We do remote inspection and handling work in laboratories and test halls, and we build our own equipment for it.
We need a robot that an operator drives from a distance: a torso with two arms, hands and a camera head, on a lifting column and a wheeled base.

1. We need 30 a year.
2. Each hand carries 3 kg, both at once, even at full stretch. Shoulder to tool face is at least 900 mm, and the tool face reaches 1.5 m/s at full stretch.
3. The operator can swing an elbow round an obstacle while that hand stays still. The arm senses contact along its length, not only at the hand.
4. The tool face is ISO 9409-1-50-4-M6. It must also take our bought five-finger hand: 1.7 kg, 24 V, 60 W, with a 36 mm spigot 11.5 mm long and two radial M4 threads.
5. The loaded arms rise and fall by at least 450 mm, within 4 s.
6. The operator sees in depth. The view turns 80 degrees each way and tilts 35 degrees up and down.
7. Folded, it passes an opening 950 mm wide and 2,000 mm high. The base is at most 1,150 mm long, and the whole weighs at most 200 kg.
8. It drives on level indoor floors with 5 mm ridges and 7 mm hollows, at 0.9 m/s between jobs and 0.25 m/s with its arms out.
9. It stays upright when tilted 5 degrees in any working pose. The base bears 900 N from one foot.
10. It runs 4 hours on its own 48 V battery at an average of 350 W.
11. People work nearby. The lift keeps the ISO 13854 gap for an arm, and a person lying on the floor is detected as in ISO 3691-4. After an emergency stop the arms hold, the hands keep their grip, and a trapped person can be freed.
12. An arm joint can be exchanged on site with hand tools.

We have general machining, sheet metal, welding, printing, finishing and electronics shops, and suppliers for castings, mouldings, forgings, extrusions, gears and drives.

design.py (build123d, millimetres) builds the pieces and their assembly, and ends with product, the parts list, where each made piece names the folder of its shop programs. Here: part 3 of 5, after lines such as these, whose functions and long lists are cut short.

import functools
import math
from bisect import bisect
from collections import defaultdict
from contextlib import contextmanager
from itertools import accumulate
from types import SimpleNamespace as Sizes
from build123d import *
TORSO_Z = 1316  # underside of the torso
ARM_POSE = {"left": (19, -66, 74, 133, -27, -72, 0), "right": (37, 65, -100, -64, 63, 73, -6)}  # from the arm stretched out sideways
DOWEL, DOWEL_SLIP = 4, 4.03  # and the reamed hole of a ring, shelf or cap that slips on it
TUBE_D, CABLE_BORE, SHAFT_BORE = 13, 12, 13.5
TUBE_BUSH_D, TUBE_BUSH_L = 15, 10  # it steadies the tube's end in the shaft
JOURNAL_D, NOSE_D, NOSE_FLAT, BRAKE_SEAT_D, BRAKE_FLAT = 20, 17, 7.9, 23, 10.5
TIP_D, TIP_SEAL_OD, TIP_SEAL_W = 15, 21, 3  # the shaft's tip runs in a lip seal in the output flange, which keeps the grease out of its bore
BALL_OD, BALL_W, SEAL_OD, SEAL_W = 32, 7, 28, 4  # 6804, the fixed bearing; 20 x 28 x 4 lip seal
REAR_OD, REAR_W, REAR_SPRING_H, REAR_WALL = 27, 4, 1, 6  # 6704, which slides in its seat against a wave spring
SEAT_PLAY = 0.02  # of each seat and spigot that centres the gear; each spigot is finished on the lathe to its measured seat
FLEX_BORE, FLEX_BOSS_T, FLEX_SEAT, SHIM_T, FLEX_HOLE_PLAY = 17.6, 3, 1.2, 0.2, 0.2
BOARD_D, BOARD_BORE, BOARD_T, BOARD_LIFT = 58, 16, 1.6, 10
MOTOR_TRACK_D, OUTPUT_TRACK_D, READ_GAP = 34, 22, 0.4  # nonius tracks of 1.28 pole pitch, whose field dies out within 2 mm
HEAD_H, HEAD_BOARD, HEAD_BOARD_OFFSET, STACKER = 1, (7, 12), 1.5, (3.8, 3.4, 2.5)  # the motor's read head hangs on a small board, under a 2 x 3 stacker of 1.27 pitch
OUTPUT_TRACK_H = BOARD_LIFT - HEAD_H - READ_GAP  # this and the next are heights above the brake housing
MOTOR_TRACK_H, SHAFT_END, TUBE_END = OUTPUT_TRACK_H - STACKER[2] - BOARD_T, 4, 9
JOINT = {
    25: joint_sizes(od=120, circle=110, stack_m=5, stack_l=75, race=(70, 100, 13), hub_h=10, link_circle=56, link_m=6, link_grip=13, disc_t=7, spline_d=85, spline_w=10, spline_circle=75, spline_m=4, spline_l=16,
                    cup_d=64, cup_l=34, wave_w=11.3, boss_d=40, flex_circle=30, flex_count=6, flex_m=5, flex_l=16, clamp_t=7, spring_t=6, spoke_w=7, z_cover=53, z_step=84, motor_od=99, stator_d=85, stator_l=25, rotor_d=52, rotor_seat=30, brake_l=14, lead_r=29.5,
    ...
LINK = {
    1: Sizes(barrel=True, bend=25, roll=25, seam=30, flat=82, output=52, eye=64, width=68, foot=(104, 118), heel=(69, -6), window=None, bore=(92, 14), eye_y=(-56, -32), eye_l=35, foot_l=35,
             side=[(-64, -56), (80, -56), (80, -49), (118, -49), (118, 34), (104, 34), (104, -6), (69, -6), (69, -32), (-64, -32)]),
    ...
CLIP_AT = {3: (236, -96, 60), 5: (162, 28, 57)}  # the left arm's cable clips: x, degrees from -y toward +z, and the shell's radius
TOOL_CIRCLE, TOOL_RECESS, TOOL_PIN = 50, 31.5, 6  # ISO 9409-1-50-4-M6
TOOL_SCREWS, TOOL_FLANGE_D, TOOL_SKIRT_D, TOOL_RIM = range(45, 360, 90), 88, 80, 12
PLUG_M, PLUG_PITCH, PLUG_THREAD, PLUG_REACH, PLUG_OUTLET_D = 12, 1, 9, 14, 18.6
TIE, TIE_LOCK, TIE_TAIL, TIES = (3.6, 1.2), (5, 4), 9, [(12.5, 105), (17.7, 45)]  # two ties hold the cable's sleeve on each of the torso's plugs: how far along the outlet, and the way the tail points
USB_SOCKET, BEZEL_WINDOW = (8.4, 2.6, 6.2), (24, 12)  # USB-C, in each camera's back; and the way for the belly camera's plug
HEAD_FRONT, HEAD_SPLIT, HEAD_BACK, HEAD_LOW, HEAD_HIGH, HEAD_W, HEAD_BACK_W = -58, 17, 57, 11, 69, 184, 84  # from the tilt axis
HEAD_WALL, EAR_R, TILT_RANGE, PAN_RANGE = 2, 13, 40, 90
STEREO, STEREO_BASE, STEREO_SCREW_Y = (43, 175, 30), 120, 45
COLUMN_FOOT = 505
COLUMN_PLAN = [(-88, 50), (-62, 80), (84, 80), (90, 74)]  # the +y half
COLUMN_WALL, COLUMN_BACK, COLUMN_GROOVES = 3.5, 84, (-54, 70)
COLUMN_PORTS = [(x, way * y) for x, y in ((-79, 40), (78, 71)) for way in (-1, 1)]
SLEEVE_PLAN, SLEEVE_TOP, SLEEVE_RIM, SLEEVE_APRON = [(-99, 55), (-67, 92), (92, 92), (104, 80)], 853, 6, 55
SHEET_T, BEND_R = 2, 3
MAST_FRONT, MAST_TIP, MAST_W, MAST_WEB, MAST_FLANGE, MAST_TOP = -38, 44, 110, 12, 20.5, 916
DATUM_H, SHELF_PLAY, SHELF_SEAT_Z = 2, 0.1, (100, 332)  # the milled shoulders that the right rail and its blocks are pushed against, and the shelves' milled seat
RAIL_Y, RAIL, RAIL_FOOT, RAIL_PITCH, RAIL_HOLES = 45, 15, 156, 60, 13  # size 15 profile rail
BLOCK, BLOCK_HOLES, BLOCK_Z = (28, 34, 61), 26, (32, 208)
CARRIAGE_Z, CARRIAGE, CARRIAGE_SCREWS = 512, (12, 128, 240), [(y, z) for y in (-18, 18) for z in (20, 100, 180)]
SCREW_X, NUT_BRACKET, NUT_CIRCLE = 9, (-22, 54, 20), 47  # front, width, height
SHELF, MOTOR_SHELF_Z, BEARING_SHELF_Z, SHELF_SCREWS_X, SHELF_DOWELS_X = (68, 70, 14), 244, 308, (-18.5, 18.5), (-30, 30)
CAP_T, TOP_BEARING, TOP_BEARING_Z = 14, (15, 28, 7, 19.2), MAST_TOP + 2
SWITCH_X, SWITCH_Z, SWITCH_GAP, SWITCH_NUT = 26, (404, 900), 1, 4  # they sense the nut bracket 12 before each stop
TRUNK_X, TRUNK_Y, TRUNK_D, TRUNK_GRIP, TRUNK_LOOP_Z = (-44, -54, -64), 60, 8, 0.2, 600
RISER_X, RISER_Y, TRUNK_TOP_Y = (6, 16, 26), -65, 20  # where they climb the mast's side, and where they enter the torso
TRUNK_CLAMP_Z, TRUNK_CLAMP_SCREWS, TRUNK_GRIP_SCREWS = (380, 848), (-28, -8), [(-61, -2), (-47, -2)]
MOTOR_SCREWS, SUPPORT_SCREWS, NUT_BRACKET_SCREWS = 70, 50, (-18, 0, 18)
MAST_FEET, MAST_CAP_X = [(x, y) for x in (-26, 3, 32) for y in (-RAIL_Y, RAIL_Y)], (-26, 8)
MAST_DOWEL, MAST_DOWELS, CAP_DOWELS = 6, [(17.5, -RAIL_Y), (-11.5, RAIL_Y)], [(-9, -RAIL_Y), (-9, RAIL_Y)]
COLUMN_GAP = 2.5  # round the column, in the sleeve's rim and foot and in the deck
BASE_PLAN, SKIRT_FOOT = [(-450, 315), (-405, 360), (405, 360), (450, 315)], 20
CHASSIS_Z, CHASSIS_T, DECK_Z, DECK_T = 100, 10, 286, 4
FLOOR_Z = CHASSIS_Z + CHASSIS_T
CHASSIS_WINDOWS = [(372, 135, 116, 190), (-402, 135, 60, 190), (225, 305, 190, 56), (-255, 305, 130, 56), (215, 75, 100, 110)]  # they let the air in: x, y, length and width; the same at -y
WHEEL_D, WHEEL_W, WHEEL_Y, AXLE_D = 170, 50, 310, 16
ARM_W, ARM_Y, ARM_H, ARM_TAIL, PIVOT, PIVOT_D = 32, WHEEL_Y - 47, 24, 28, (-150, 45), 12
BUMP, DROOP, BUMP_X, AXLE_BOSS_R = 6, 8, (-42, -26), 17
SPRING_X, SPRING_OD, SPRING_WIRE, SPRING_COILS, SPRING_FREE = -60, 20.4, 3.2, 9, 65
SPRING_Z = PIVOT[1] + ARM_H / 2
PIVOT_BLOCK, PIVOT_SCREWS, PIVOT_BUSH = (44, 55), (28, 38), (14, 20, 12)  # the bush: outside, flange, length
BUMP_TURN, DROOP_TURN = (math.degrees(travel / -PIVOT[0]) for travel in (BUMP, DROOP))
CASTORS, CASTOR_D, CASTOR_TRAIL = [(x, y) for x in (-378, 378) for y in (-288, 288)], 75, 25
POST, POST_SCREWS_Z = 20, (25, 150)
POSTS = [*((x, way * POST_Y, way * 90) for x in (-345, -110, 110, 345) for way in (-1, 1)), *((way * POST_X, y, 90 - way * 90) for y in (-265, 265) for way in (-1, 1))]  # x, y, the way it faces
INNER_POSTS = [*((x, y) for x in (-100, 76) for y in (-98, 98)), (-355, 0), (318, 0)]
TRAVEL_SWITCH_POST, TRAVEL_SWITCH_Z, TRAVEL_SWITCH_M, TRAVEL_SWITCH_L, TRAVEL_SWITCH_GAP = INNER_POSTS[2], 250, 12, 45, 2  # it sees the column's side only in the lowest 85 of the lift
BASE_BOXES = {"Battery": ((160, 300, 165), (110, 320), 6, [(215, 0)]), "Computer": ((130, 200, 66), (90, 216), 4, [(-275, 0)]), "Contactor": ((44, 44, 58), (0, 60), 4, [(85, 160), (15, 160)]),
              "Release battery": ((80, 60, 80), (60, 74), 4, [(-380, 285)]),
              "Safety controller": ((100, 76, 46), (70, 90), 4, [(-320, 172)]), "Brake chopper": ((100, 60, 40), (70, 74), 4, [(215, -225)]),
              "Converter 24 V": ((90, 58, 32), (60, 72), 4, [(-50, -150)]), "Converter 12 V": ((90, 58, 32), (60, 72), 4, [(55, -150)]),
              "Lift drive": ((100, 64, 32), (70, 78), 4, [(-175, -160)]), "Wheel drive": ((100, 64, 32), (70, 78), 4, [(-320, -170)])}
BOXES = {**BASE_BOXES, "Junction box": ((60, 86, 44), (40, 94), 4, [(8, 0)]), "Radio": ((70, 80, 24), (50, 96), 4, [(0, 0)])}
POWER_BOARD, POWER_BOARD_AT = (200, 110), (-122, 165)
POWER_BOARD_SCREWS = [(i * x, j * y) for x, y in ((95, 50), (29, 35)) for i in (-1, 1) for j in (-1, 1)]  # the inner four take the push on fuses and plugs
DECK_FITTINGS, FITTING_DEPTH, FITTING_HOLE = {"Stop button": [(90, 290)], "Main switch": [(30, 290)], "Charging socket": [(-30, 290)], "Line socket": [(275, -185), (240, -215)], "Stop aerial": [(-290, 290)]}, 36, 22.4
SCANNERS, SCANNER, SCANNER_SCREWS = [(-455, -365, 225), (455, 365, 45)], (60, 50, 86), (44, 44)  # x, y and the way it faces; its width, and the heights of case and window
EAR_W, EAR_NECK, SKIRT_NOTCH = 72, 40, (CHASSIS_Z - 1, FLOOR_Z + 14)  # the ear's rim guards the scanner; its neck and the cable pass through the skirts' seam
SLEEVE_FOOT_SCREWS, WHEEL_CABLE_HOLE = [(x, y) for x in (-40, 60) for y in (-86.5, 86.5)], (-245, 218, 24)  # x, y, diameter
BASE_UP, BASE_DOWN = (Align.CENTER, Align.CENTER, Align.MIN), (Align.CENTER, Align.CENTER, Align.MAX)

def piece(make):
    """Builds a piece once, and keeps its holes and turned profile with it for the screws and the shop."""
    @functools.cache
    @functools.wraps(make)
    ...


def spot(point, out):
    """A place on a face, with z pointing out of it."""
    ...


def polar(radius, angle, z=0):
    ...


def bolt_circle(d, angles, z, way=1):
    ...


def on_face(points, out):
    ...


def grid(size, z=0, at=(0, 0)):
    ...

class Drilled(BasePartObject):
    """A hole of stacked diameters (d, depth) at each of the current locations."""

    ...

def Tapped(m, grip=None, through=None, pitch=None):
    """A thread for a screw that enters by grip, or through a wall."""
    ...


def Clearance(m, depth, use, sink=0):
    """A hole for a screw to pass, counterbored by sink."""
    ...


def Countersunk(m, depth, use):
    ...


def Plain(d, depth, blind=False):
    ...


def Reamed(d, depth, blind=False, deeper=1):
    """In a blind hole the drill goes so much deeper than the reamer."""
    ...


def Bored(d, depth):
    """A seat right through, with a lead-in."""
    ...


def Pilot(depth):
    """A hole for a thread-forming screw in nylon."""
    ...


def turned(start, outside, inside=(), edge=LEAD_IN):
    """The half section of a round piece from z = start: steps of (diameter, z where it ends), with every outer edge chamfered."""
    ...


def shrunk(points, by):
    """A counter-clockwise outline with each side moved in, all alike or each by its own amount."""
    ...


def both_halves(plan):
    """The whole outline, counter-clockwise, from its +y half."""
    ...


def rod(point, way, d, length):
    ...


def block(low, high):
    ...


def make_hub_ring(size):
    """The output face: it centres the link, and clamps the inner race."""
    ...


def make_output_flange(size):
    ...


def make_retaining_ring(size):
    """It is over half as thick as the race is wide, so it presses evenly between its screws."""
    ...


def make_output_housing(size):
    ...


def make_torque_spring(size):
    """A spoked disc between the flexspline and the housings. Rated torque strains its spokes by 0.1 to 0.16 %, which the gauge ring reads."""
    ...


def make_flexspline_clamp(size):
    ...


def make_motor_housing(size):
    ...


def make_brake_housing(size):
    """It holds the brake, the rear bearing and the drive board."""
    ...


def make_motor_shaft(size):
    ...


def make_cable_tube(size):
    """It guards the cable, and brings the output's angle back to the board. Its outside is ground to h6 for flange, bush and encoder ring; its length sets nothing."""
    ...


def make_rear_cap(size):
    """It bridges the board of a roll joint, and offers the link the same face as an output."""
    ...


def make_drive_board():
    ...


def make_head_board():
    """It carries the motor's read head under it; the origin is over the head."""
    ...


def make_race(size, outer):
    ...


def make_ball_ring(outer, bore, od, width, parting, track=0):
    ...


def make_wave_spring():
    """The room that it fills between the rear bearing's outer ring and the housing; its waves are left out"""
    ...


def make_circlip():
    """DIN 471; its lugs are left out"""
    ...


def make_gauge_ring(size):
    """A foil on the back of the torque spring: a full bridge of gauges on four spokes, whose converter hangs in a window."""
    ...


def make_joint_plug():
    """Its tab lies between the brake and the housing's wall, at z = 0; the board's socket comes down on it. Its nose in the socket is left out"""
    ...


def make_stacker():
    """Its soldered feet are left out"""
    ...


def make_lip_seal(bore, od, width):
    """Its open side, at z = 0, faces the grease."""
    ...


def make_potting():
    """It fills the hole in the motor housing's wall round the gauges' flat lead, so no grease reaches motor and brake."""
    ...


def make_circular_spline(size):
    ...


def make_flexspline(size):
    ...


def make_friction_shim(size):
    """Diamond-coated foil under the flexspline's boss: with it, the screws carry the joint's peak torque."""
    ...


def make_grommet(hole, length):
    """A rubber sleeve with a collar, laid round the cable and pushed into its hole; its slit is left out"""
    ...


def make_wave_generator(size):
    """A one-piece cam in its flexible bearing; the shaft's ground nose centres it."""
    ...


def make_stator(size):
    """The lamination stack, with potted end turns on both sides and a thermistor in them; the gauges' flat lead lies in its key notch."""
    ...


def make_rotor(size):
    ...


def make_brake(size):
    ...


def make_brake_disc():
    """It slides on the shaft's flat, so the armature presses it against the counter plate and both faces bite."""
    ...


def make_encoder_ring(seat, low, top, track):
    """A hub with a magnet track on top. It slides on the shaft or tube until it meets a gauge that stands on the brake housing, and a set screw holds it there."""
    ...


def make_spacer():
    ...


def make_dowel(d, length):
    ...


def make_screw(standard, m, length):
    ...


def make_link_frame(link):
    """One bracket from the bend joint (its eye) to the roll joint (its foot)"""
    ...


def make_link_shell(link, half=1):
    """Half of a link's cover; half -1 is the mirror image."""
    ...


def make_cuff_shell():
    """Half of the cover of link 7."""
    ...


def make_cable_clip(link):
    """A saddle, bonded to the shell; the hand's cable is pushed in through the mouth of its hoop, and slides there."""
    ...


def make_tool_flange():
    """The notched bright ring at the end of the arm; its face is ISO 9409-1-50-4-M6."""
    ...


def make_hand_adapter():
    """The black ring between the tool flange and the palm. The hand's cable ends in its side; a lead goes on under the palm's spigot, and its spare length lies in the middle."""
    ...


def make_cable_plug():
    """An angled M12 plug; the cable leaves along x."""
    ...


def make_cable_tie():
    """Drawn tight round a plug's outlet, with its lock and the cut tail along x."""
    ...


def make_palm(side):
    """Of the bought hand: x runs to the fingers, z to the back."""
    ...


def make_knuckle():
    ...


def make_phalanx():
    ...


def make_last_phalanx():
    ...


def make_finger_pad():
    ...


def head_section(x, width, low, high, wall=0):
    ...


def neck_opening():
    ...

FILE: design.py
@piece
def make_head_back():
    with BuildPart() as back:
        loft([head_section(HEAD_SPLIT, HEAD_W, HEAD_LOW, HEAD_HIGH), head_section(HEAD_BACK, HEAD_BACK_W, HEAD_LOW, HEAD_HIGH - 1)], ruled=True)
        room = loft([head_section(HEAD_SPLIT, HEAD_W - 3, HEAD_LOW, HEAD_HIGH, HEAD_WALL), head_section(HEAD_BACK - HEAD_WALL, HEAD_BACK_W + 2, HEAD_LOW, HEAD_HIGH - 1, HEAD_WALL)], ruled=True, mode=Mode.PRIVATE)
        add(room.cut(*(rod((HEAD_SPLIT, way * 27, HEAD_HIGH - 9), (1, 0, 0), 10, 50) for way in (-1, 1))), mode=Mode.SUBTRACT)
        add(neck_opening(), mode=Mode.SUBTRACT)
        add(block((HEAD_SPLIT + 16, -100, 40), (HEAD_BACK - 4, 100, 42.5)), mode=Mode.SUBTRACT)
        with on_face([(HEAD_BACK, way * 27, HEAD_HIGH - 9) for way in (-1, 1)], (1, 0, 0)):
            Clearance(3, HEAD_BACK - HEAD_SPLIT, "back", sink=HEAD_BACK - HEAD_SPLIT - 2.5)
    return back.part


@piece
def make_face_plate():
    with BuildPart() as plate:
        extrude(head_section(HEAD_FRONT + 2, HEAD_W, HEAD_LOW, HEAD_HIGH, HEAD_WALL + 0.15), 2, dir=(1, 0, 0))
        with on_face([(HEAD_FRONT + 2, way * STEREO_BASE / 2, (HEAD_LOW + HEAD_HIGH) / 2 + 1) for way in (-1, 1)], (-1, 0, 0)):
            Plain(26.6, 2)
    return plate.part


@piece
def make_stereo_camera():
    depth, width, height = STEREO
    with BuildPart() as camera:
        Box(depth, width, height, align=(Align.MIN, Align.CENTER, Align.CENTER))
        fillet(camera.edges().filter_by(Axis.X), 12)
        for way in (-1, 1):
            add(rod((0, way * STEREO_BASE / 2, 0), (-1, 0, 0), 26, 3.5))
        with on_face([(-3.5, way * STEREO_BASE / 2, 0) for way in (-1, 1)], (-1, 0, 0)):
            Drilled([(20, 1.5), (10, 3)], kind="plain")
        with on_face([(depth, way * STEREO_SCREW_Y, 0) for way in (-1, 1)], (1, 0, 0)):
            Tapped(3, through=6)
        with BuildSketch(Plane.YZ.offset(depth)):
            SlotOverall(*USB_SOCKET[:2])
        extrude(amount=-USB_SOCKET[2], mode=Mode.SUBTRACT)
    return camera.part


# ================================================================ Column and lift
def column_section():
    outer = both_halves(COLUMN_PLAN)
    with BuildSketch() as section:
        Polygon(*outer, align=None)
        with BuildSketch(mode=Mode.SUBTRACT):
            Polygon(*shrunk(outer, COLUMN_WALL), align=None)
            split(bisect_by=Plane.YZ.offset(COLUMN_BACK), keep=Keep.BOTTOM)
            with Locations(*COLUMN_PORTS):
                Rectangle(14, 12, mode=Mode.SUBTRACT)
        with Locations(*((x, way * COLUMN_PLAN[1][1]) for x in COLUMN_GROOVES for way in (-1, 1))):
            Rectangle(2, 1.4, mode=Mode.SUBTRACT)
    return section.face()


@piece
def make_column():
    length = TORSO_Z - COLUMN_FOOT
    with BuildPart() as column:
        extrude(column_section(), length, dir=(0, 0, 1))
        with on_face([(x, y, length) for x, y in COLUMN_PORTS], (0, 0, 1)):
            Tapped(8, 18)
        with on_face([(COLUMN_PLAN[-1][0], y, CARRIAGE_Z - COLUMN_FOOT + z) for y, z in CARRIAGE_SCREWS], (1, 0, 0)):
            Countersunk(6, COLUMN_PLAN[-1][0] - COLUMN_BACK, "carriage")
    return column.part


def mast_section():
    """As extruded, with stock on the tips and inside the flanges."""
    with BuildSketch() as section:
        with Locations((MAST_FRONT, 0)):
            Rectangle(MAST_TIP + DATUM_H - MAST_FRONT, MAST_W, align=(Align.MIN, Align.CENTER))
        with Locations((MAST_FRONT + MAST_WEB, 0)):
            Rectangle(MAST_TIP - MAST_FRONT, MAST_W - 2 * MAST_FLANGE, align=(Align.MIN, Align.CENTER), mode=Mode.SUBTRACT)
    return section.face()


def shelf_seat():
    """What is milled out between the flanges, so that both shelves go in with a known play."""
    with BuildSketch() as seat:
        with Locations((0, SHELF_SEAT_Z[0])):
            RectangleRounded(SHELF[1] + SHELF_PLAY, SHELF_SEAT_Z[1] - SHELF_SEAT_Z[0], 8.5, align=(Align.CENTER, Align.MIN))
    return Plane.YZ.offset(MAST_FRONT + MAST_WEB) * seat.face()


def rail_holes():
    return [RAIL_FOOT + 20 + k * RAIL_PITCH for k in range(RAIL_HOLES)]


@piece
def make_mast():
    """The fixed channel inside the column. Both rail seats, the datum shoulder and both ends are milled in one set-up; the screw stands between them"""
    shelves = (MOTOR_SHELF_Z, BEARING_SHELF_Z)
    with BuildPart() as mast:
        extrude(Plane.XY.offset(FLOOR_Z) * mast_section(), MAST_TOP - FLOOR_Z, dir=(0, 0, 1))
        add(block((MAST_TIP, -MAST_W, FLOOR_Z), (MAST_TIP + DATUM_H, RAIL_Y + RAIL / 2, MAST_TOP)), mode=Mode.SUBTRACT)
        extrude(shelf_seat(), MAST_TIP - MAST_FRONT, dir=(1, 0, 0), mode=Mode.SUBTRACT)
        with on_face([(x, y, FLOOR_Z) for x, y in MAST_FEET], (0, 0, -1)):
            Tapped(8, 20)
        with on_face([(x, y, FLOOR_Z) for x, y in MAST_DOWELS], (0, 0, -1)):
            Reamed(MAST_DOWEL, 10, blind=True, deeper=0)
        with on_face([(x, way * RAIL_Y, MAST_TOP) for x in MAST_CAP_X for way in (-1, 1)], (0, 0, 1)):
            Tapped(5, 8)
        with on_face([(x, y, MAST_TOP) for x, y in CAP_DOWELS], (0, 0, 1)):
            Reamed(DOWEL, 10, blind=True, deeper=0)
        with on_face([(MAST_TIP, way * RAIL_Y, z) for z in rail_holes() for way in (-1, 1)], (1, 0, 0)):
            Tapped(4, 6.5)
        for way in (-1, 1):
            with on_face([(SCREW_X + x, way * MAST_W / 2, z + SHELF[2] / 2) for x in SHELF_SCREWS_X for z in shelves], (0, way, 0)):
                Clearance(5, MAST_FLANGE, "shelf")
        with on_face([(SCREW_X + x, MAST_W / 2, z + SHELF[2] / 2) for x in SHELF_DOWELS_X for z in shelves], (0, 1, 0)):
            Reamed(DOWEL, MAST_FLANGE)
        with on_face([(SWITCH_X, MAST_W / 2, z) for z in SWITCH_Z], (0, 1, 0)):
            Plain(8.5, MAST_FLANGE)
        with on_face([(x, -MAST_W / 2, z) for x in TRUNK_CLAMP_SCREWS for z in TRUNK_CLAMP_Z], (0, -1, 0)):
            Tapped(4, 8)
    return mast.part


@piece
def make_shelf(for_motor):
    """A plate across the mast for the lift motor or for the screw's bearing"""
    length, width, t = SHELF
    with BuildPart() as shelf:
        Box(length, width, t, align=BASE_UP)
        with on_face([(0, 0, 0 if for_motor else t)], (0, 0, -1 if for_motor else 1)):
            Bored(50.04 if for_motor else 40.04, t)
        with bolt_circle(MOTOR_SCREWS if for_motor else SUPPORT_SCREWS, TOOL_SCREWS, t):
            if for_motor:
                Clearance(5, t, "motor")
            else:
                Tapped(5, through=t)
        for way in (-1, 1):
            with on_face([(x, way * width / 2, t / 2) for x in SHELF_SCREWS_X], (0, way, 0)):
                Tapped(5, 10)
        with on_face([(x, width / 2, t / 2) for x in SHELF_DOWELS_X], (0, 1, 0)):
            Reamed(DOWEL_SLIP, 6.5, blind=True, deeper=0)
    return shelf.part

@piece
def make_mast_cap():
    """The lift's upper stop, and the seat in which the screw's top bearing floats"""
    with BuildPart() as cap:
        with BuildSketch():
            with Locations(((MAST_FRONT + MAST_TIP) / 2, 0)):
                RectangleRounded(MAST_TIP - MAST_FRONT, MAST_W, 5)
        extrude(amount=CAP_T)
        with on_face([(SCREW_X, 0, 0)], (0, 0, -1)):
            Bored(TOP_BEARING[1] + SEAT_PLAY, CAP_T)
        with on_face([(x, y, 0) for x, y in CAP_DOWELS], (0, 0, -1)):
            Reamed(DOWEL_SLIP, CAP_T)
        with on_face([(x, way * RAIL_Y, CAP_T) for x in MAST_CAP_X for way in (-1, 1)], (0, 0, 1)):
            Clearance(5, CAP_T, "cap", sink=5.5)
    return cap.part


@piece
def make_carriage():
    """It lies in y and z of the robot, which are its x and y. The right rail's blocks are pushed against the land between its milled seats"""
    t, width, height = CARRIAGE
    land = RAIL_Y - BLOCK[1] / 2
    with BuildPart() as carriage:
        with BuildSketch():
            RectangleRounded(width, height, 5, align=(Align.CENTER, Align.MIN))
        extrude(amount=t)
        add(block((0.5 - land, 0, -DATUM_H), (land, height, 0)))
        with on_face([p for z in BLOCK_Z for way in (-1, 1) for p in grid((BLOCK_HOLES, BLOCK_HOLES), t, (way * RAIL_Y, z))], (0, 0, 1)):
            Clearance(4, t, "block", sink=4.5)
        with on_face([(y, height - NUT_BRACKET[2] / 2, t) for y in NUT_BRACKET_SCREWS], (0, 0, 1)):
            Clearance(6, t + DATUM_H, "bracket", sink=6.5)
        with on_face([(y, z, t) for y, z in CARRIAGE_SCREWS], (0, 0, 1)):
            Tapped(6, through=t + DATUM_H)
    return carriage.part


@piece
def make_nut_bracket():
    """It reaches from the carriage into the mast"""
    front, width, t = NUT_BRACKET
    back = MAST_TIP + BLOCK[0] - DATUM_H - SCREW_X
    with BuildPart() as bracket:
        add(block((front - SCREW_X, -width / 2, 0), (back, width / 2, t)))
        with on_face([(0, 0, 0)], (0, 0, -1)):
            Bored(36.04, t)
        with bolt_circle(NUT_CIRCLE, TOOL_SCREWS, 0, -1):
            Tapped(6, through=t)
        with on_face([(back, y, t / 2) for y in NUT_BRACKET_SCREWS], (1, 0, 0)):
            Tapped(6, 14.5)
    return bracket.part


def snap_holes(places, way):
    """In the sketch at hand: holes that pinch a trunk, each with a mouth along y."""
    with BuildSketch(mode=Mode.PRIVATE) as holes:
        with Locations(*places):
            Circle((TRUNK_D - TRUNK_GRIP) / 2)
            Rectangle(TRUNK_D - 1.4, TRUNK_D, align=(Align.CENTER, Align.MIN if way > 0 else Align.MAX))
    add(holes.sketch, mode=Mode.SUBTRACT)


@piece
def make_trunk_clamp():
    """On the mast's side. The trunks snap into it on their way up and, in the upper one, on their way down to the loop"""
    side, front, outer = -MAST_W / 2, TRUNK_X[-1] - 6, RISER_Y - TRUNK_D / 2
    with BuildPart() as clamp:
        with BuildSketch():
            Polygon((front, side), (front, side - 7.5), (front + 5.6, outer), (RISER_X[-1] + 6, outer), (RISER_X[-1] + 6, side), align=None)
            for xs, y, way in ((TRUNK_X, -TRUNK_Y, 1), (RISER_X, RISER_Y, -1)):
                snap_holes([(x, y) for x in xs], way)
        extrude(amount=8, both=True)
        with on_face([(x, outer, 0) for x in TRUNK_CLAMP_SCREWS], (0, -1, 0)):
            Clearance(4, side - outer, "clamp", sink=6)
    return clamp.part


@piece
def make_trunk_grip():
    """On the torso's floor. It takes the weight of the trunks' moving legs, and holds them clear of the window's edge"""
    with BuildPart() as grip:
        with BuildSketch():
            with Locations((TRUNK_X[1], TRUNK_TOP_Y + TRUNK_D / 2)):
                Rectangle(32, 32, align=(Align.CENTER, Align.MAX))
            snap_holes([(x, TRUNK_TOP_Y) for x in TRUNK_X], 1)
        extrude(amount=16)
        with on_face([(x, y, 16) for x, y in TRUNK_GRIP_SCREWS], (0, 0, 1)):
            Clearance(4, 16, "grip", sink=6)
    return grip.part


@piece
def make_rail():
    with BuildPart() as rail:
        add(block((0, -RAIL / 2, RAIL_FOOT), (RAIL, RAIL / 2, MAST_TOP)))
        for way in (-1, 1):
            add(rod((RAIL - 5, way * RAIL / 2, RAIL_FOOT), (0, 0, 1), 4, MAST_TOP - RAIL_FOOT), mode=Mode.SUBTRACT)
        with on_face([(RAIL, 0, z) for z in rail_holes()], (1, 0, 0)):
            Clearance(4, RAIL, "rail", sink=5.3)
    return rail.part


@piece
def make_rail_block():
    height, width, length = BLOCK
    with BuildPart() as slider:
        add(block((4.3, -width / 2, -length / 2), (height, width / 2, length / 2)))
        add(block((0, -RAIL / 2 - 0.05, -length / 2), (RAIL + 0.05, RAIL / 2 + 0.05, length / 2)), mode=Mode.SUBTRACT)
        for way in (-1, 1):
            add(rod((RAIL - 5, way * RAIL / 2, -length / 2), (0, 0, 1), 3.9, length))
        with on_face([(height, y, z) for y, z, _ in grid((BLOCK_HOLES, BLOCK_HOLES))], (1, 0, 0)):
            Tapped(4, through=6.5)
    return slider.part


@piece
def make_lift_motor():
    with BuildPart() as motor:
        Box(60, 60, 130, align=BASE_DOWN)
        chamfer(motor.edges().filter_by(Axis.Z), 3)
        revolve(turned(0, [(50, 3)]), Axis.Z)
        with on_face([(0, 0, 3)], (0, 0, 1)):
            Plain(14.1, 43)
        with bolt_circle(MOTOR_SCREWS, TOOL_SCREWS, 0):
            Tapped(5, through=9)
    return motor.part


@piece
def make_round(start, outside, inside=()):
    """A bought piece that is round all over."""
    with BuildPart() as part:
        revolve(turned(start, outside, inside), Axis.Z)
    return part.part


@piece
def make_screw_support():
    """FK15 flange bearing; z = 0 is the face that bears on the shelf."""
    with BuildPart() as support:
        Box(52, 52, 15, align=BASE_UP)
        chamfer(support.edges().filter_by(Axis.Z), 4)
        revolve(turned(-SHELF[2], [(40, 0)]), Axis.Z)
        with on_face([(0, 0, 15)], (0, 0, 1)):
            Plain(21.1, 30)
        with bolt_circle(SUPPORT_SCREWS, TOOL_SCREWS, 15):
            Clearance(5, 15, "support")
    return support.part


@piece
def make_ball_nut():
    """z = 0 is the flange's upper face."""
    with BuildPart() as nut:
        revolve(turned(-51, [(36, -10), (58, 0), (36, 8)], [(20.1, 8)]), Axis.Z)
        with bolt_circle(NUT_CIRCLE, TOOL_SCREWS, -10, -1):
            Clearance(6, 10, "nut")
    return nut.part


# ================================================================ Sleeve and base
def bent_strip(outer, t):
    """The section of a sheet that is bent along an outer line, to its left."""
    inner = [Vector(p) for p in shrunk(outer, t)]
    for k, a, b in ((0, 0, 1), (-1, -2, -1)):
        inner[k] = Vector(outer[k]) + (Vector(outer[b]) - Vector(outer[a])).normalized().rotate(Axis.Z, 90) * t
    with BuildSketch() as strip:
        Polygon(*outer, *inner[::-1], align=None)
        for corners, radius in ((outer[1:-1], BEND_R + t), (inner[1:-1], BEND_R)):
            fillet([v for v in strip.vertices() if any((Vector(v) - Vector(c)).length < 0.01 for c in corners)], radius)
    return strip.face()


def sleeve_screws(back):
    """Where the sleeve's front or back is screwed to its foot and its rim."""
    x, y, top = (SLEEVE_PLAN[-1][0], 50, SLEEVE_TOP - SLEEVE_RIM) if back else (SLEEVE_PLAN[0][0], 35, SLEEVE_TOP - SLEEVE_APRON)
    return [spot((x, way * y, z), (x, 0, 0)) for z in (DECK_Z + DECK_T + 10, top - 10) for way in (-1, 1)]


def sleeve_panel(back):
    """Outer line, foot and top."""
    (x0, y0), (x1, y1) = SLEEVE_PLAN[:2]
    if back:
        return both_halves([(x1 + 1, y1), *SLEEVE_PLAN[2:]]), DECK_Z + DECK_T, SLEEVE_TOP - SLEEVE_RIM
    return [(x1 - 1, y1 - 1.2), (x0, y0), (x0, -y0), (x1 - 1, 1.2 - y1)], DECK_Z + DECK_T, SLEEVE_TOP - SLEEVE_APRON - 0.5


@piece
def make_sleeve_panel(back):
    outer, foot, top = sleeve_panel(back)
    with BuildPart() as panel:
        extrude(Plane.XY.offset(foot) * bent_strip(outer, SHEET_T), top - foot, dir=(0, 0, 1))
        with Locations(*sleeve_screws(back)):
            Clearance(3, SHEET_T, "sleeve")
    return panel.part


def sleeve_ring(inside, z0, z1):
    """A ring between the column and the sleeve's outer line, less so much."""
    with BuildSketch(Plane.XY.offset(z0)) as ring:
        Polygon(*shrunk(both_halves(SLEEVE_PLAN), inside), align=None)
        fillet(ring.vertices(), BEND_R + SHEET_T)
        Polygon(*shrunk(both_halves(COLUMN_PLAN), -COLUMN_GAP), align=None, mode=Mode.SUBTRACT)
    return Solid.extrude(ring.sketch.face(), (0, 0, z1 - z0))


def sleeve_pilots(low, high):
    with Locations(*(at * Pos(0, 0, -SHEET_T) for back in (False, True) for at in sleeve_screws(back) if low < at.position.Z < high)):
        Pilot(8.2)


@piece
def make_sleeve_rim():
    """It closes the sleeve round the column; its apron is the top of the front."""
    under, apron = SLEEVE_TOP - SLEEVE_RIM, SLEEVE_TOP - SLEEVE_APRON
    with BuildPart() as rim:
        add(sleeve_ring(0, under, SLEEVE_TOP))
        chamfer(rim.faces().sort_by(Axis.Z)[-1].outer_wire().edges(), 2.5)
        add(sleeve_ring(0, apron, under) & block((-200, -200, 0), (SLEEVE_PLAN[1][0] + 0.5, 200, under)))
        add(sleeve_ring(SHEET_T, apron - 20, under) - block((SLEEVE_PLAN[1][0] + 20, -200, 0), (200, 200, under - 20)))
        sleeve_pilots(apron - 20, under)
    return rim.part


@piece
def make_sleeve_foot():
    """It stands on the deck inside the sleeve, and leads the column's end in"""
    deck = DECK_Z + DECK_T
    with BuildPart() as foot:
        add(sleeve_ring(SHEET_T, deck, deck + 20))
        chamfer(foot.faces().sort_by(Axis.Z)[-1].inner_wires()[0].edges(), 2)
        sleeve_pilots(deck, deck + 20)
        with on_face([(x, y, deck) for x, y in SLEEVE_FOOT_SCREWS], (0, 0, -1)):
            Pilot(11)
    return foot.part


def box_threads(name, z, through):
    _, pattern, m, places = BOXES[name]
    with on_face([p for at in places for p in grid(pattern, z, at)], (0, 0, 1)):
        Tapped(m, through=through)


def scanner_places(z=0):
    return [Pos(x, y, z) * Rot(0, 0, way) for x, y, way in SCANNERS]


def chassis_outline():
    with BuildSketch() as outline:
        Polygon(*shrunk(both_halves(BASE_PLAN), SHEET_T + 0.5), align=None)
        fillet(outline.vertices(), 10)
        with Locations(*scanner_places()):
            RectangleRounded(EAR_W, EAR_W, 8)
            Rectangle(EAR_W, EAR_NECK, align=(Align.MAX, Align.CENTER))
        for way in (-1, 1):
            for x, y, length, width in [(0, WHEEL_Y, WHEEL_D + 20, WHEEL_W + 10), (0, ARM_Y + 10, 2 * AXLE_BOSS_R + 16, ARM_W + 32), *CHASSIS_WINDOWS]:
                with Locations((x, way * y)):
                    RectangleRounded(length, width, 8, mode=Mode.SUBTRACT)
            with Locations((WHEEL_CABLE_HOLE[0], way * WHEEL_CABLE_HOLE[1])):
                Circle(WHEEL_CABLE_HOLE[2] / 2, mode=Mode.SUBTRACT)
    return outline.face()


def pivot_block_place(way):
    return PIVOT[0] - ARM_TAIL + PIVOT_BLOCK[0] / 2, way * ARM_Y


@piece
def make_chassis():
    """The steel plate that carries everything"""
    with BuildPart() as chassis:
        extrude(Plane.XY.offset(CHASSIS_Z) * chassis_outline(), CHASSIS_T, dir=(0, 0, 1))
        with on_face([(x, y, CHASSIS_Z) for x, y in MAST_FEET], (0, 0, -1)):
            Clearance(8, CHASSIS_T, "mast")
        with on_face([(x, y, CHASSIS_Z) for x, y, *_ in POSTS + INNER_POSTS], (0, 0, -1)):
            Clearance(6, CHASSIS_T, "post")
        with Locations(*scanner_places()), on_face(grid(SCANNER_SCREWS, CHASSIS_Z), (0, 0, -1)):
            Clearance(4, CHASSIS_T, "scanner")
        with on_face([(x, y, FLOOR_Z) for x, y in MAST_DOWELS], (0, 0, 1)):
            Reamed(MAST_DOWEL, CHASSIS_T)
        with on_face([p for way in (-1, 1) for p in grid(PIVOT_SCREWS, FLOOR_Z, pivot_block_place(way))], (0, 0, 1)):
            Clearance(6, CHASSIS_T, "pivot")
        with on_face([(SPRING_X, way * ARM_Y, CHASSIS_Z) for way in (-1, 1)], (0, 0, -1)):
            Tapped(8, through=CHASSIS_T)
        with on_face([(x, y, FLOOR_Z) for x, y in CASTORS], (0, 0, 1)):
            Tapped(12, through=CHASSIS_T)
        with on_face([Vector(*POWER_BOARD_AT, FLOOR_Z) + p for p in POWER_BOARD_SCREWS], (0, 0, 1)):
            Tapped(2.5, 5)
        for name in BASE_BOXES:
            box_threads(name, FLOOR_Z, CHASSIS_T)
    return chassis.part


def deck_outline():
    with BuildSketch() as outline:
        Polygon(*both_halves(BASE_PLAN), align=None)
        fillet(outline.vertices(), BEND_R + SHEET_T)
        with BuildSketch(mode=Mode.SUBTRACT) as opening:
            Polygon(*shrunk(both_halves(COLUMN_PLAN), -COLUMN_GAP), align=None)
            fillet(opening.vertices(), 2)
        with Locations(*(p for places in DECK_FITTINGS.values() for p in places)):
            Circle(FITTING_HOLE / 2, mode=Mode.SUBTRACT)
        with Locations(*BOXES["Computer"][3]), GridLocations(14, 110, 7, 2):
            SlotOverall(80, 5, rotation=90, mode=Mode.SUBTRACT)
    return outline.face()


@piece
def make_deck():
    """The base's lid, with vents over the computer"""
    with BuildPart() as deck:
        extrude(Plane.XY.offset(DECK_Z) * deck_outline(), DECK_T, dir=(0, 0, 1))
        with on_face([(x, y, DECK_Z + DECK_T) for x, y, *_ in POSTS + INNER_POSTS], (0, 0, 1)):
            Clearance(6, DECK_T, "deck")
        with on_face([(x, y, DECK_Z) for x, y in SLEEVE_FOOT_SCREWS], (0, 0, -1)):
            Clearance(3, DECK_T, "foot")
    return deck.part


def skirt_panel():
    """Outer line, foot and top of the half that covers the left side and the back. It runs from the middle of one scanner's corner to that of the other."""
    corners = [Vector(p) for p in both_halves(BASE_PLAN)[:6]]
    first, last = ((a + b) / 2 + (b - a).normalized() * 0.5 for a, b in (corners[:2], corners[:3:-1]))
    return [(p.X, p.Y) for p in (first, *corners[1:5], last)], SKIRT_FOOT, DECK_Z


@piece
def make_skirt():
    """Half of the base's wall"""
    outer, foot, top = skirt_panel()
    with BuildPart() as skirt:
        extrude(Plane.XY.offset(foot) * bent_strip(outer, SHEET_T), top - foot, dir=(0, 0, 1))
        with Locations(*scanner_places(SKIRT_NOTCH[0])):
            Box(2 * EAR_W, EAR_NECK + 2, SKIRT_NOTCH[1] - SKIRT_NOTCH[0], align=BASE_UP, mode=Mode.SUBTRACT)
        with Locations(*(spot(Vector(x, y, FLOOR_Z + z) + polar(POST / 2 + SHEET_T, a), polar(1, a)) for x, y, a in POSTS if a in (-90, 0) for z in POST_SCREWS_Z)):
            Clearance(4, SHEET_T, "skirt")
    return skirt.part


@piece
def make_post():
    """Between chassis and deck"""
    length = DECK_Z - FLOOR_Z
    with BuildPart() as post:
        Box(POST, POST, length, align=BASE_UP)
        with Locations(spot((0, 0, 0), (0, 0, -1)), spot((0, 0, length), (0, 0, 1))):
            Tapped(6, 15)
        with on_face([(POST / 2, 0, z) for z in POST_SCREWS_Z], (1, 0, 0)):
            Tapped(4, 8)
    return post.part


@piece
def make_inner_post():
    """Both ends are milled, so the sleeve stands upright on them; one of these posts holds the travel switch"""
    length = DECK_Z - FLOOR_Z
    with BuildPart() as post:
        Box(POST, POST, length, align=BASE_UP)
        with Locations(spot((0, 0, 0), (0, 0, -1)), spot((0, 0, length), (0, 0, 1))):
            Tapped(6, 15)
        with on_face([(0, POST / 2, TRAVEL_SWITCH_Z - FLOOR_Z)], (0, 1, 0)):
            Plain(TRAVEL_SWITCH_M + 0.5, POST)
    return post.part


@piece
def make_axle_block():
    """The swing arm of a drive wheel. Its hump meets the chassis at the top of its travel, and its tail the pivot block at the bottom"""
    (x0, z0), axle = PIVOT, WHEEL_D / 2
    under, hump = z0 - ARM_H / 2, CHASSIS_Z - BUMP * (BUMP_X[1] - x0) / -x0
    with BuildPart() as arm:
        with BuildSketch(Plane.XZ) as side:
            Polygon((x0 - ARM_TAIL, under), (-20, under), (AXLE_BOSS_R, axle - 25), (AXLE_BOSS_R, axle + AXLE_BOSS_R), (-AXLE_BOSS_R + 4, axle + AXLE_BOSS_R), (BUMP_X[1] + 4, hump - 1), (BUMP_X[1], hump), (BUMP_X[0], hump - 1),
                    (BUMP_X[0], SPRING_Z), (x0 - ARM_TAIL, SPRING_Z), align=None)
            fillet(side.vertices().sort_by_distance((BUMP_X[0], SPRING_Z, 0))[0], 6.5)
            fillet(side.vertices().sort_by_distance((BUMP_X[1] + 4, hump - 1, 0))[0], 6.5)
        extrude(amount=ARM_W / 2, both=True)
        with on_face([(0, ARM_W / 2, axle)], (0, 1, 0)):
            Reamed(AXLE_D, ARM_W)
        with on_face([(x0, ARM_W / 2, z0)], (0, 1, 0)):
            Reamed(PIVOT_BUSH[0], ARM_W)
        with on_face([(AXLE_BOSS_R, way * ARM_W / 4, axle) for way in (-1, 1)], (1, 0, 0)):
            Tapped(8, through=AXLE_BOSS_R - 5)
        with on_face([(SPRING_X, 0, SPRING_Z)], (0, 0, 1)):
            Tapped(8, 10)
    return arm.part


def pivot_roof():
    """The height at which the swing arm's tail stops."""
    return PIVOT[1] + Vector(-ARM_TAIL, ARM_H / 2).rotate(Axis.Z, -DROOP_TURN).Y


@piece
def make_pivot_block():
    """A fork under the chassis"""
    low, gap = PIVOT[1] - ARM_H / 2, ARM_W + 2.4
    with BuildPart() as fork:
        with Locations((0, 0, low)):
            Box(*PIVOT_BLOCK, CHASSIS_Z - low, align=BASE_UP)
            Box(PIVOT_BLOCK[0], gap, pivot_roof() - low, align=BASE_UP, mode=Mode.SUBTRACT)
        with on_face([(PIVOT[0] - pivot_block_place(1)[0], PIVOT_BLOCK[1] / 2, PIVOT[1])], (0, 1, 0)):
            Reamed(PIVOT_D, PIVOT_BLOCK[1])
        with on_face(grid(PIVOT_SCREWS, CHASSIS_Z), (0, 0, 1)):
            Tapped(6, 15)
    return fork.part


@piece
def make_wheel_spring():
    """Its room as fitted; a screw's head centres each end"""
    with BuildPart() as spring:
        with BuildSketch():
            Circle(SPRING_OD / 2)
            Circle(SPRING_OD / 2 - SPRING_WIRE, mode=Mode.SUBTRACT)
        extrude(amount=CHASSIS_Z - SPRING_Z)
    return spring.part


@piece
def make_scanner():
    width, case, height = SCANNER
    with BuildPart() as scanner:
        Box(width, width, case, align=BASE_UP)
        fillet(scanner.edges().filter_by(Axis.Z), 5)
        with Locations((0, 0, case)):
            Cone(width / 2 - 6, width / 2 - 2, height - case, align=BASE_UP)
        with on_face(grid(SCANNER_SCREWS), (0, 0, -1)):
            Tapped(4, through=8)
    return scanner.part


@piece
def make_set_screw(m, length):
    with BuildPart() as screw:
        revolve(turned(-length, [(m, 0)], edge=m / 8), Axis.Z)
        with BuildSketch():
            RegularPolygon(m / 4, 6, major_radius=False)
        extrude(amount=-m / 2, mode=Mode.SUBTRACT)
    return screw.part


@piece
def make_hub_stator():
    """The fixed part of a hub motor; z runs outward from the middle of the wheel, the axle's flat faces x."""
    inner = ARM_Y - ARM_W / 2 - WHEEL_Y
    with BuildPart() as stator:
        revolve(turned(inner, [(AXLE_D - 0.03, inner + ARM_W), (22, -15), (110, 15)]), Axis.Z)
        add(block((AXLE_D / 2 - 1, -10, inner), (AXLE_D, 10, inner + ARM_W - 2)), mode=Mode.SUBTRACT)
    return stator.part


@piece
def make_hub_wheel():
    with BuildPart() as wheel:
        Cylinder(WHEEL_D / 2, WHEEL_W)
        fillet(wheel.edges().filter_by(GeomType.CIRCLE), 12)
        Cylinder(55.1, 30.2, mode=Mode.SUBTRACT)
        Cylinder(11.05, WHEEL_W, align=BASE_DOWN, mode=Mode.SUBTRACT)
    return wheel.part


@piece
def make_castor_stem():
    with BuildPart() as stem:
        revolve(turned(-18, [(20, -14), (12, -6)]), Axis.Z)
        with BuildSketch():
            RegularPolygon(11, 6)
        extrude(amount=-6)
        revolve(turned(0, [(12, CHASSIS_T - 1)]), Axis.Z)
    return stem.part


@piece
def make_castor_fork():
    axle = CASTOR_D / 2 - CHASSIS_Z
    with BuildPart() as fork:
        revolve(turned(-21, [(48, -6.1)]), Axis.Z)
        with BuildSketch(Plane.XZ):
            Polygon((-18, -18), (CASTOR_TRAIL - 8, axle - 8), (CASTOR_TRAIL + 10, axle - 8), (CASTOR_TRAIL + 10, axle + 8), (16, -18), align=None)
        extrude(amount=16, both=True)
        add(block((-40, -13, -100), (60, 13, -21)), mode=Mode.SUBTRACT)
        add(rod((CASTOR_TRAIL, -18, axle), (0, 1, 0), 8, 36))
        with on_face([(0, 0, -6.1)], (0, 0, 1)):
            Drilled([(12.1, 7.8), (20.1, 12)], kind="plain")
    return fork.part


@piece
def make_box(name):
    """A bought unit on a foot plate; those that grow warm have fins."""
    (length, width, height), pattern, m, _ = BOXES[name]
    with BuildPart() as unit:
        Box(length, width, height, align=BASE_UP)
        fillet(unit.edges().filter_by(Axis.Z), 4)
        if name.startswith(("Computer", "Converter", "Brake chopper", "Lift drive", "Wheel drive")):
            with Locations((0, 0, height)), GridLocations(10, 0, length // 10 - 2, 1):
                Box(5, width, 6, align=BASE_DOWN, mode=Mode.SUBTRACT)
        Box(pattern[0] + 3 * m, pattern[1] + 3 * m, 3, align=BASE_UP)
        with on_face(grid(pattern, 3), (0, 0, 1)):
            Clearance(m, 3, "foot")
    return unit.part


@piece
def make_power_board():
    with BuildPart() as board:
        with BuildSketch():
            RectangleRounded(*POWER_BOARD, 3)
        extrude(amount=BOARD_T)
        with on_face([(x, y, BOARD_T) for x, y in POWER_BOARD_SCREWS], (0, 0, 1)):
            Drilled([(2.7, BOARD_T)], kind="plain", m=2.5, use="board")
    return board.part


# ================================================================ Parts list
PIECES, SHAPE = {}, {}
ALU, STRONG_ALU, PROFILE_ALU, SHEET_ALU = "aluminium 6061-T6", "aluminium 7075-T6", "aluminium 6063-T6", "aluminium 5052-H32"
SHAFT_STEEL, MILD_STEEL, STAINLESS, SPRING_STEEL = "alloy steel 42CrMo4", "mild steel S235", "stainless steel 304", "spring steel"
WHITE, DARK, BLACK = "#e9e9e6 paint", "#2b2c2e paint", "black plastic"


def made(name, shape, material, finish):
    PIECES[name], SHAPE[name] = {"folder": name.lower().replace(" ", "_"), "material": material, "finish": finish}, shape


def bought(name, shape, what, grams=None, finish="steel", material="steel", threads=()):
    tapped = [{"male": False, "d": f.m, "pitch": f.pitch, "from": f.at.position, "to": (f.at * Pos(0, 0, -f.full)).position} for f in shape.features if f.kind == "tapped"]
    PIECES[name], SHAPE[name] = {"bought": what, "finish": finish}, shape
    if grams:
        PIECES[name].update(grams=grams, material=material)
    if grams and (tapped or threads):
        PIECES[name]["threads"] = [*tapped, *threads]


def thread(m, pitch, z0, z1, male=True):
    return [{"male": male, "d": m, "pitch": pitch, "from": [0, 0, z0], "to": [0, 0, z1]}]


def screw(m, length, standard="ISO4762"):
    size = f"{m}x{length:g}" if standard == "TAPPING" else f"M{m}x{length:g}"
    name = {"ISO4762": "Screw", "ISO7380": "Button screw", "ISO10642": "Countersunk screw", "TAPPING": "Tapping screw"}[standard] + " " + size
    bought(name, make_screw(standard, m, length), f"{standard} {size}", finish="blackened steel")
    return name


def list_joint_pieces():
    for n, s in JOINT.items():
        for name, make, material in (("Hub ring", make_hub_ring, STRONG_ALU), ("Output flange", make_output_flange, STRONG_ALU), ("Retaining ring", make_retaining_ring, STRONG_ALU), ("Output housing", make_output_housing, ALU),
                                     ("Torque spring", make_torque_spring, STRONG_ALU), ("Flexspline clamp", make_flexspline_clamp, STRONG_ALU), ("Motor housing", make_motor_housing, ALU),
                                     ("Brake housing", make_brake_housing, ALU)):
            made(f"{name} {n}", make(n), material, "aluminium")
        made(f"Cable tube {n}", make_cable_tube(n), STAINLESS, "steel")
        made(f"Motor shaft {n}", make_motor_shaft(n), SHAFT_STEEL, "steel")
        race, gear = "crossed roller bearing {} x {} x {}, sealed".format(*s.race), f"strain wave reducer component set, size {n}, {s.ratio}:1, high torque, for a hollow shaft, with one-piece wave generator"
        motor, brake = f"frameless brushless motor {s.stator_d} mm, 48 V {s.watts} W, {s.motor_nm} N m, with thermistor", f"spring-applied brake 24 V 6 W, {s.brake_nm} N m"
        for name, shape, what, grams, finish in (
                ("Inner race", make_race(n, False), race, s.grams["race"] * 0.45, "steel"), ("Outer race", make_race(n, True), race, s.grams["race"] * 0.55, "steel"),
                ("Circular spline", make_circular_spline(n), gear, s.grams["gear"] * 0.42, "steel"), ("Flexspline", make_flexspline(n), gear, s.grams["gear"] * 0.12, "steel"),
                ("Wave generator", make_wave_generator(n), gear, s.grams["gear"] * 0.46, "steel"), ("Stator", make_stator(n), motor, s.grams["motor"] * 0.8, "copper"),
                ("Rotor", make_rotor(n), motor, s.grams["motor"] * 0.2, "blackened steel"), ("Brake", make_brake(n), brake, s.grams["brake"] - 15, "zinc steel"), ("Brake disc", make_brake_disc(), brake, 15, "blackened steel")):
            bought(f"{name} {n}", shape, what, round(grams), finish)
        bought(f"Friction shim {n}", make_friction_shim(n), f"diamond friction shim {s.boss_d:g} x {SHIM_T}", s.grams["shim"])
        bought(f"Gauge ring {n}", make_gauge_ring(n), f"strain gauge foil {s.room_d - 4.4:g} mm, full bridge with 24-bit converter, temperature sensor and four-core flat lead, 3.3 V", 1, "#b87a2a plastic", "PET")
    for hole, length in ((CABLE_BORE, 6), (WHEEL_CABLE_HOLE[2], 10)):
        bought(f"Grommet {hole}", make_grommet(hole, length), f"split push-in grommet for a {hole} hole", hole / 8, "black rubber", "rubber EPDM")
    for n in (20, 17):
        made(f"Rear cap {n}", make_rear_cap(n), ALU, "aluminium")
    made("Drive board", make_drive_board(), "FR4", "green plastic")
    made("Head board", make_head_board(), "FR4", "green plastic")
    bought("Head stacker", make_stacker(), f"board stacker, 2 x 3 pins, 1.27 pitch, {STACKER[2]} high", 0.1, BLACK, "brass")
    for ring, outer in (("inner", False), ("outer", True)):
        bought(f"Bearing {ring} ring", make_ball_ring(outer, JOURNAL_D, BALL_OD, BALL_W, 23.8), "BEARING 6804")
        bought(f"Rear bearing {ring} ring", make_ball_ring(outer, JOURNAL_D, REAR_OD, REAR_W, 23.2, 1), "ball bearing 6704, 20 x 27 x 4, sealed", 3)
        bought(f"Top bearing {ring} ring", make_ball_ring(outer, *TOP_BEARING), "BEARING 6902")
    bought("Wave spring", make_wave_spring(), "bearing preload wave spring for a 27 bore, free height 2.4, 45 N at 1", 0.3)
    bought("Circlip 17", make_circlip(), "circlip DIN 471 17 x 1", 0.8, "blackened steel", "spring steel")
    PIECES["Circlip 17"]["flexible"] = True
    bought("Tube bush", make_round(-TUBE_BUSH_L, ((TUBE_BUSH_D + 0.04, 0),), ((TUBE_D + 0.05, 0),)), "PTFE-lined plain bush 13 x 15 x 10", 3)
    bought("Joint plug", make_joint_plug(), "keyed floating panel plug, 3 poles of 20 A and 8 signal poles", 3, BLACK, "PA6")
    for name, sizes in (("Lip seal", (JOURNAL_D, SEAL_OD, SEAL_W)), ("Tip seal", (TIP_D, TIP_SEAL_OD, TIP_SEAL_W))):
        bought(name, make_lip_seal(*sizes), "shaft seal {} x {} x {} NBR".format(*sizes), sizes[2] / 2, "black rubber", "rubber NBR")
    bought("Lead potting", make_potting(), "oil-proof fluorosilicone potting compound", 0.1, "grey rubber", "silicone")
    bought("Motor encoder ring", make_encoder_ring(JOURNAL_D, 0.5, MOTOR_TRACK_H, MOTOR_TRACK_D), "multipole nonius encoder ring 38 x 20 on a hub", 11, "blackened steel", "aluminium")
    bought("Output encoder ring", make_encoder_ring(TUBE_D, MOTOR_TRACK_H + 0.5, OUTPUT_TRACK_H, OUTPUT_TRACK_D), "multipole nonius encoder ring 26 x 13 on a hub", 5, "blackened steel", "aluminium")
    bought("Spacer", make_spacer(), f"spacer 5 x 2.7 x {BOARD_LIFT}", 0.4, "aluminium", "aluminium")
    for m, length in ((2, 6), (2, 8), (8, 10)):
        bought(f"Set screw M{m}x{length}", make_set_screw(m, length), f"ISO4026 M{m}x{length}", finish="blackened steel")
    for d, length in ((DOWEL, 20), (DOWEL, 16), (DOWEL, 24), (TOOL_PIN, 16), (PIVOT_D, PIVOT_BLOCK[1])):
        bought(f"Dowel {d}x{length}", make_dowel(d, length), f"ISO2338 {d}x{length}")

def list_arm_pieces():
    for link in LINK:
        made(f"Link {link} frame", make_link_frame(link), ALU, "aluminium")
        made(f"Link {link} shell A", make_link_shell(link), "PA12", WHITE)
        made(f"Link {link} shell B", make_link_shell(link, -1), "PA12", WHITE)
    made("Link 7 shell", make_cuff_shell(), "PA12", WHITE)
    for link in CLIP_AT:
        made(f"Link {link} clip", make_cable_clip(link), "PA12", BLACK)
    made("Tool flange", make_tool_flange(), ALU, "aluminium")
    made("Hand adapter", make_hand_adapter(), ALU, "#1c1c1e paint")
    bought("Cable plug", make_cable_plug(), "angled panel plug M12, 8 poles, 30 V, 2 A a pole", 30, BLACK, "PA6", thread(PLUG_M, PLUG_PITCH, 0, -PLUG_THREAD))
    bought("Cable tie", make_cable_tie(), f"cable tie {TIE[0]} x 100", 0.5, BLACK, "PA6")
    PIECES["Cable tie"]["flexible"] = True
    hand = "five-finger servo hand, 20 axes, 24 V 60 W"
    for side in ARM_POSE:
        bought(f"Palm {side}", make_palm(side), hand, 740, "#d9d9dc plastic", "aluminium")
    bought("Knuckle", make_knuckle(), hand, 55, "#d9d9dc plastic", "aluminium")
    for name in ("First phalanx", "Second phalanx"):
        bought(name, make_phalanx(), hand, 55, "#3b3a38 paint", "aluminium")
    bought("Last phalanx", make_last_phalanx(), hand, 18, "#3b3a38 paint", "aluminium")
    bought("Finger pad", make_finger_pad(), hand, 3, "#c4c4c8 plastic", "PC")
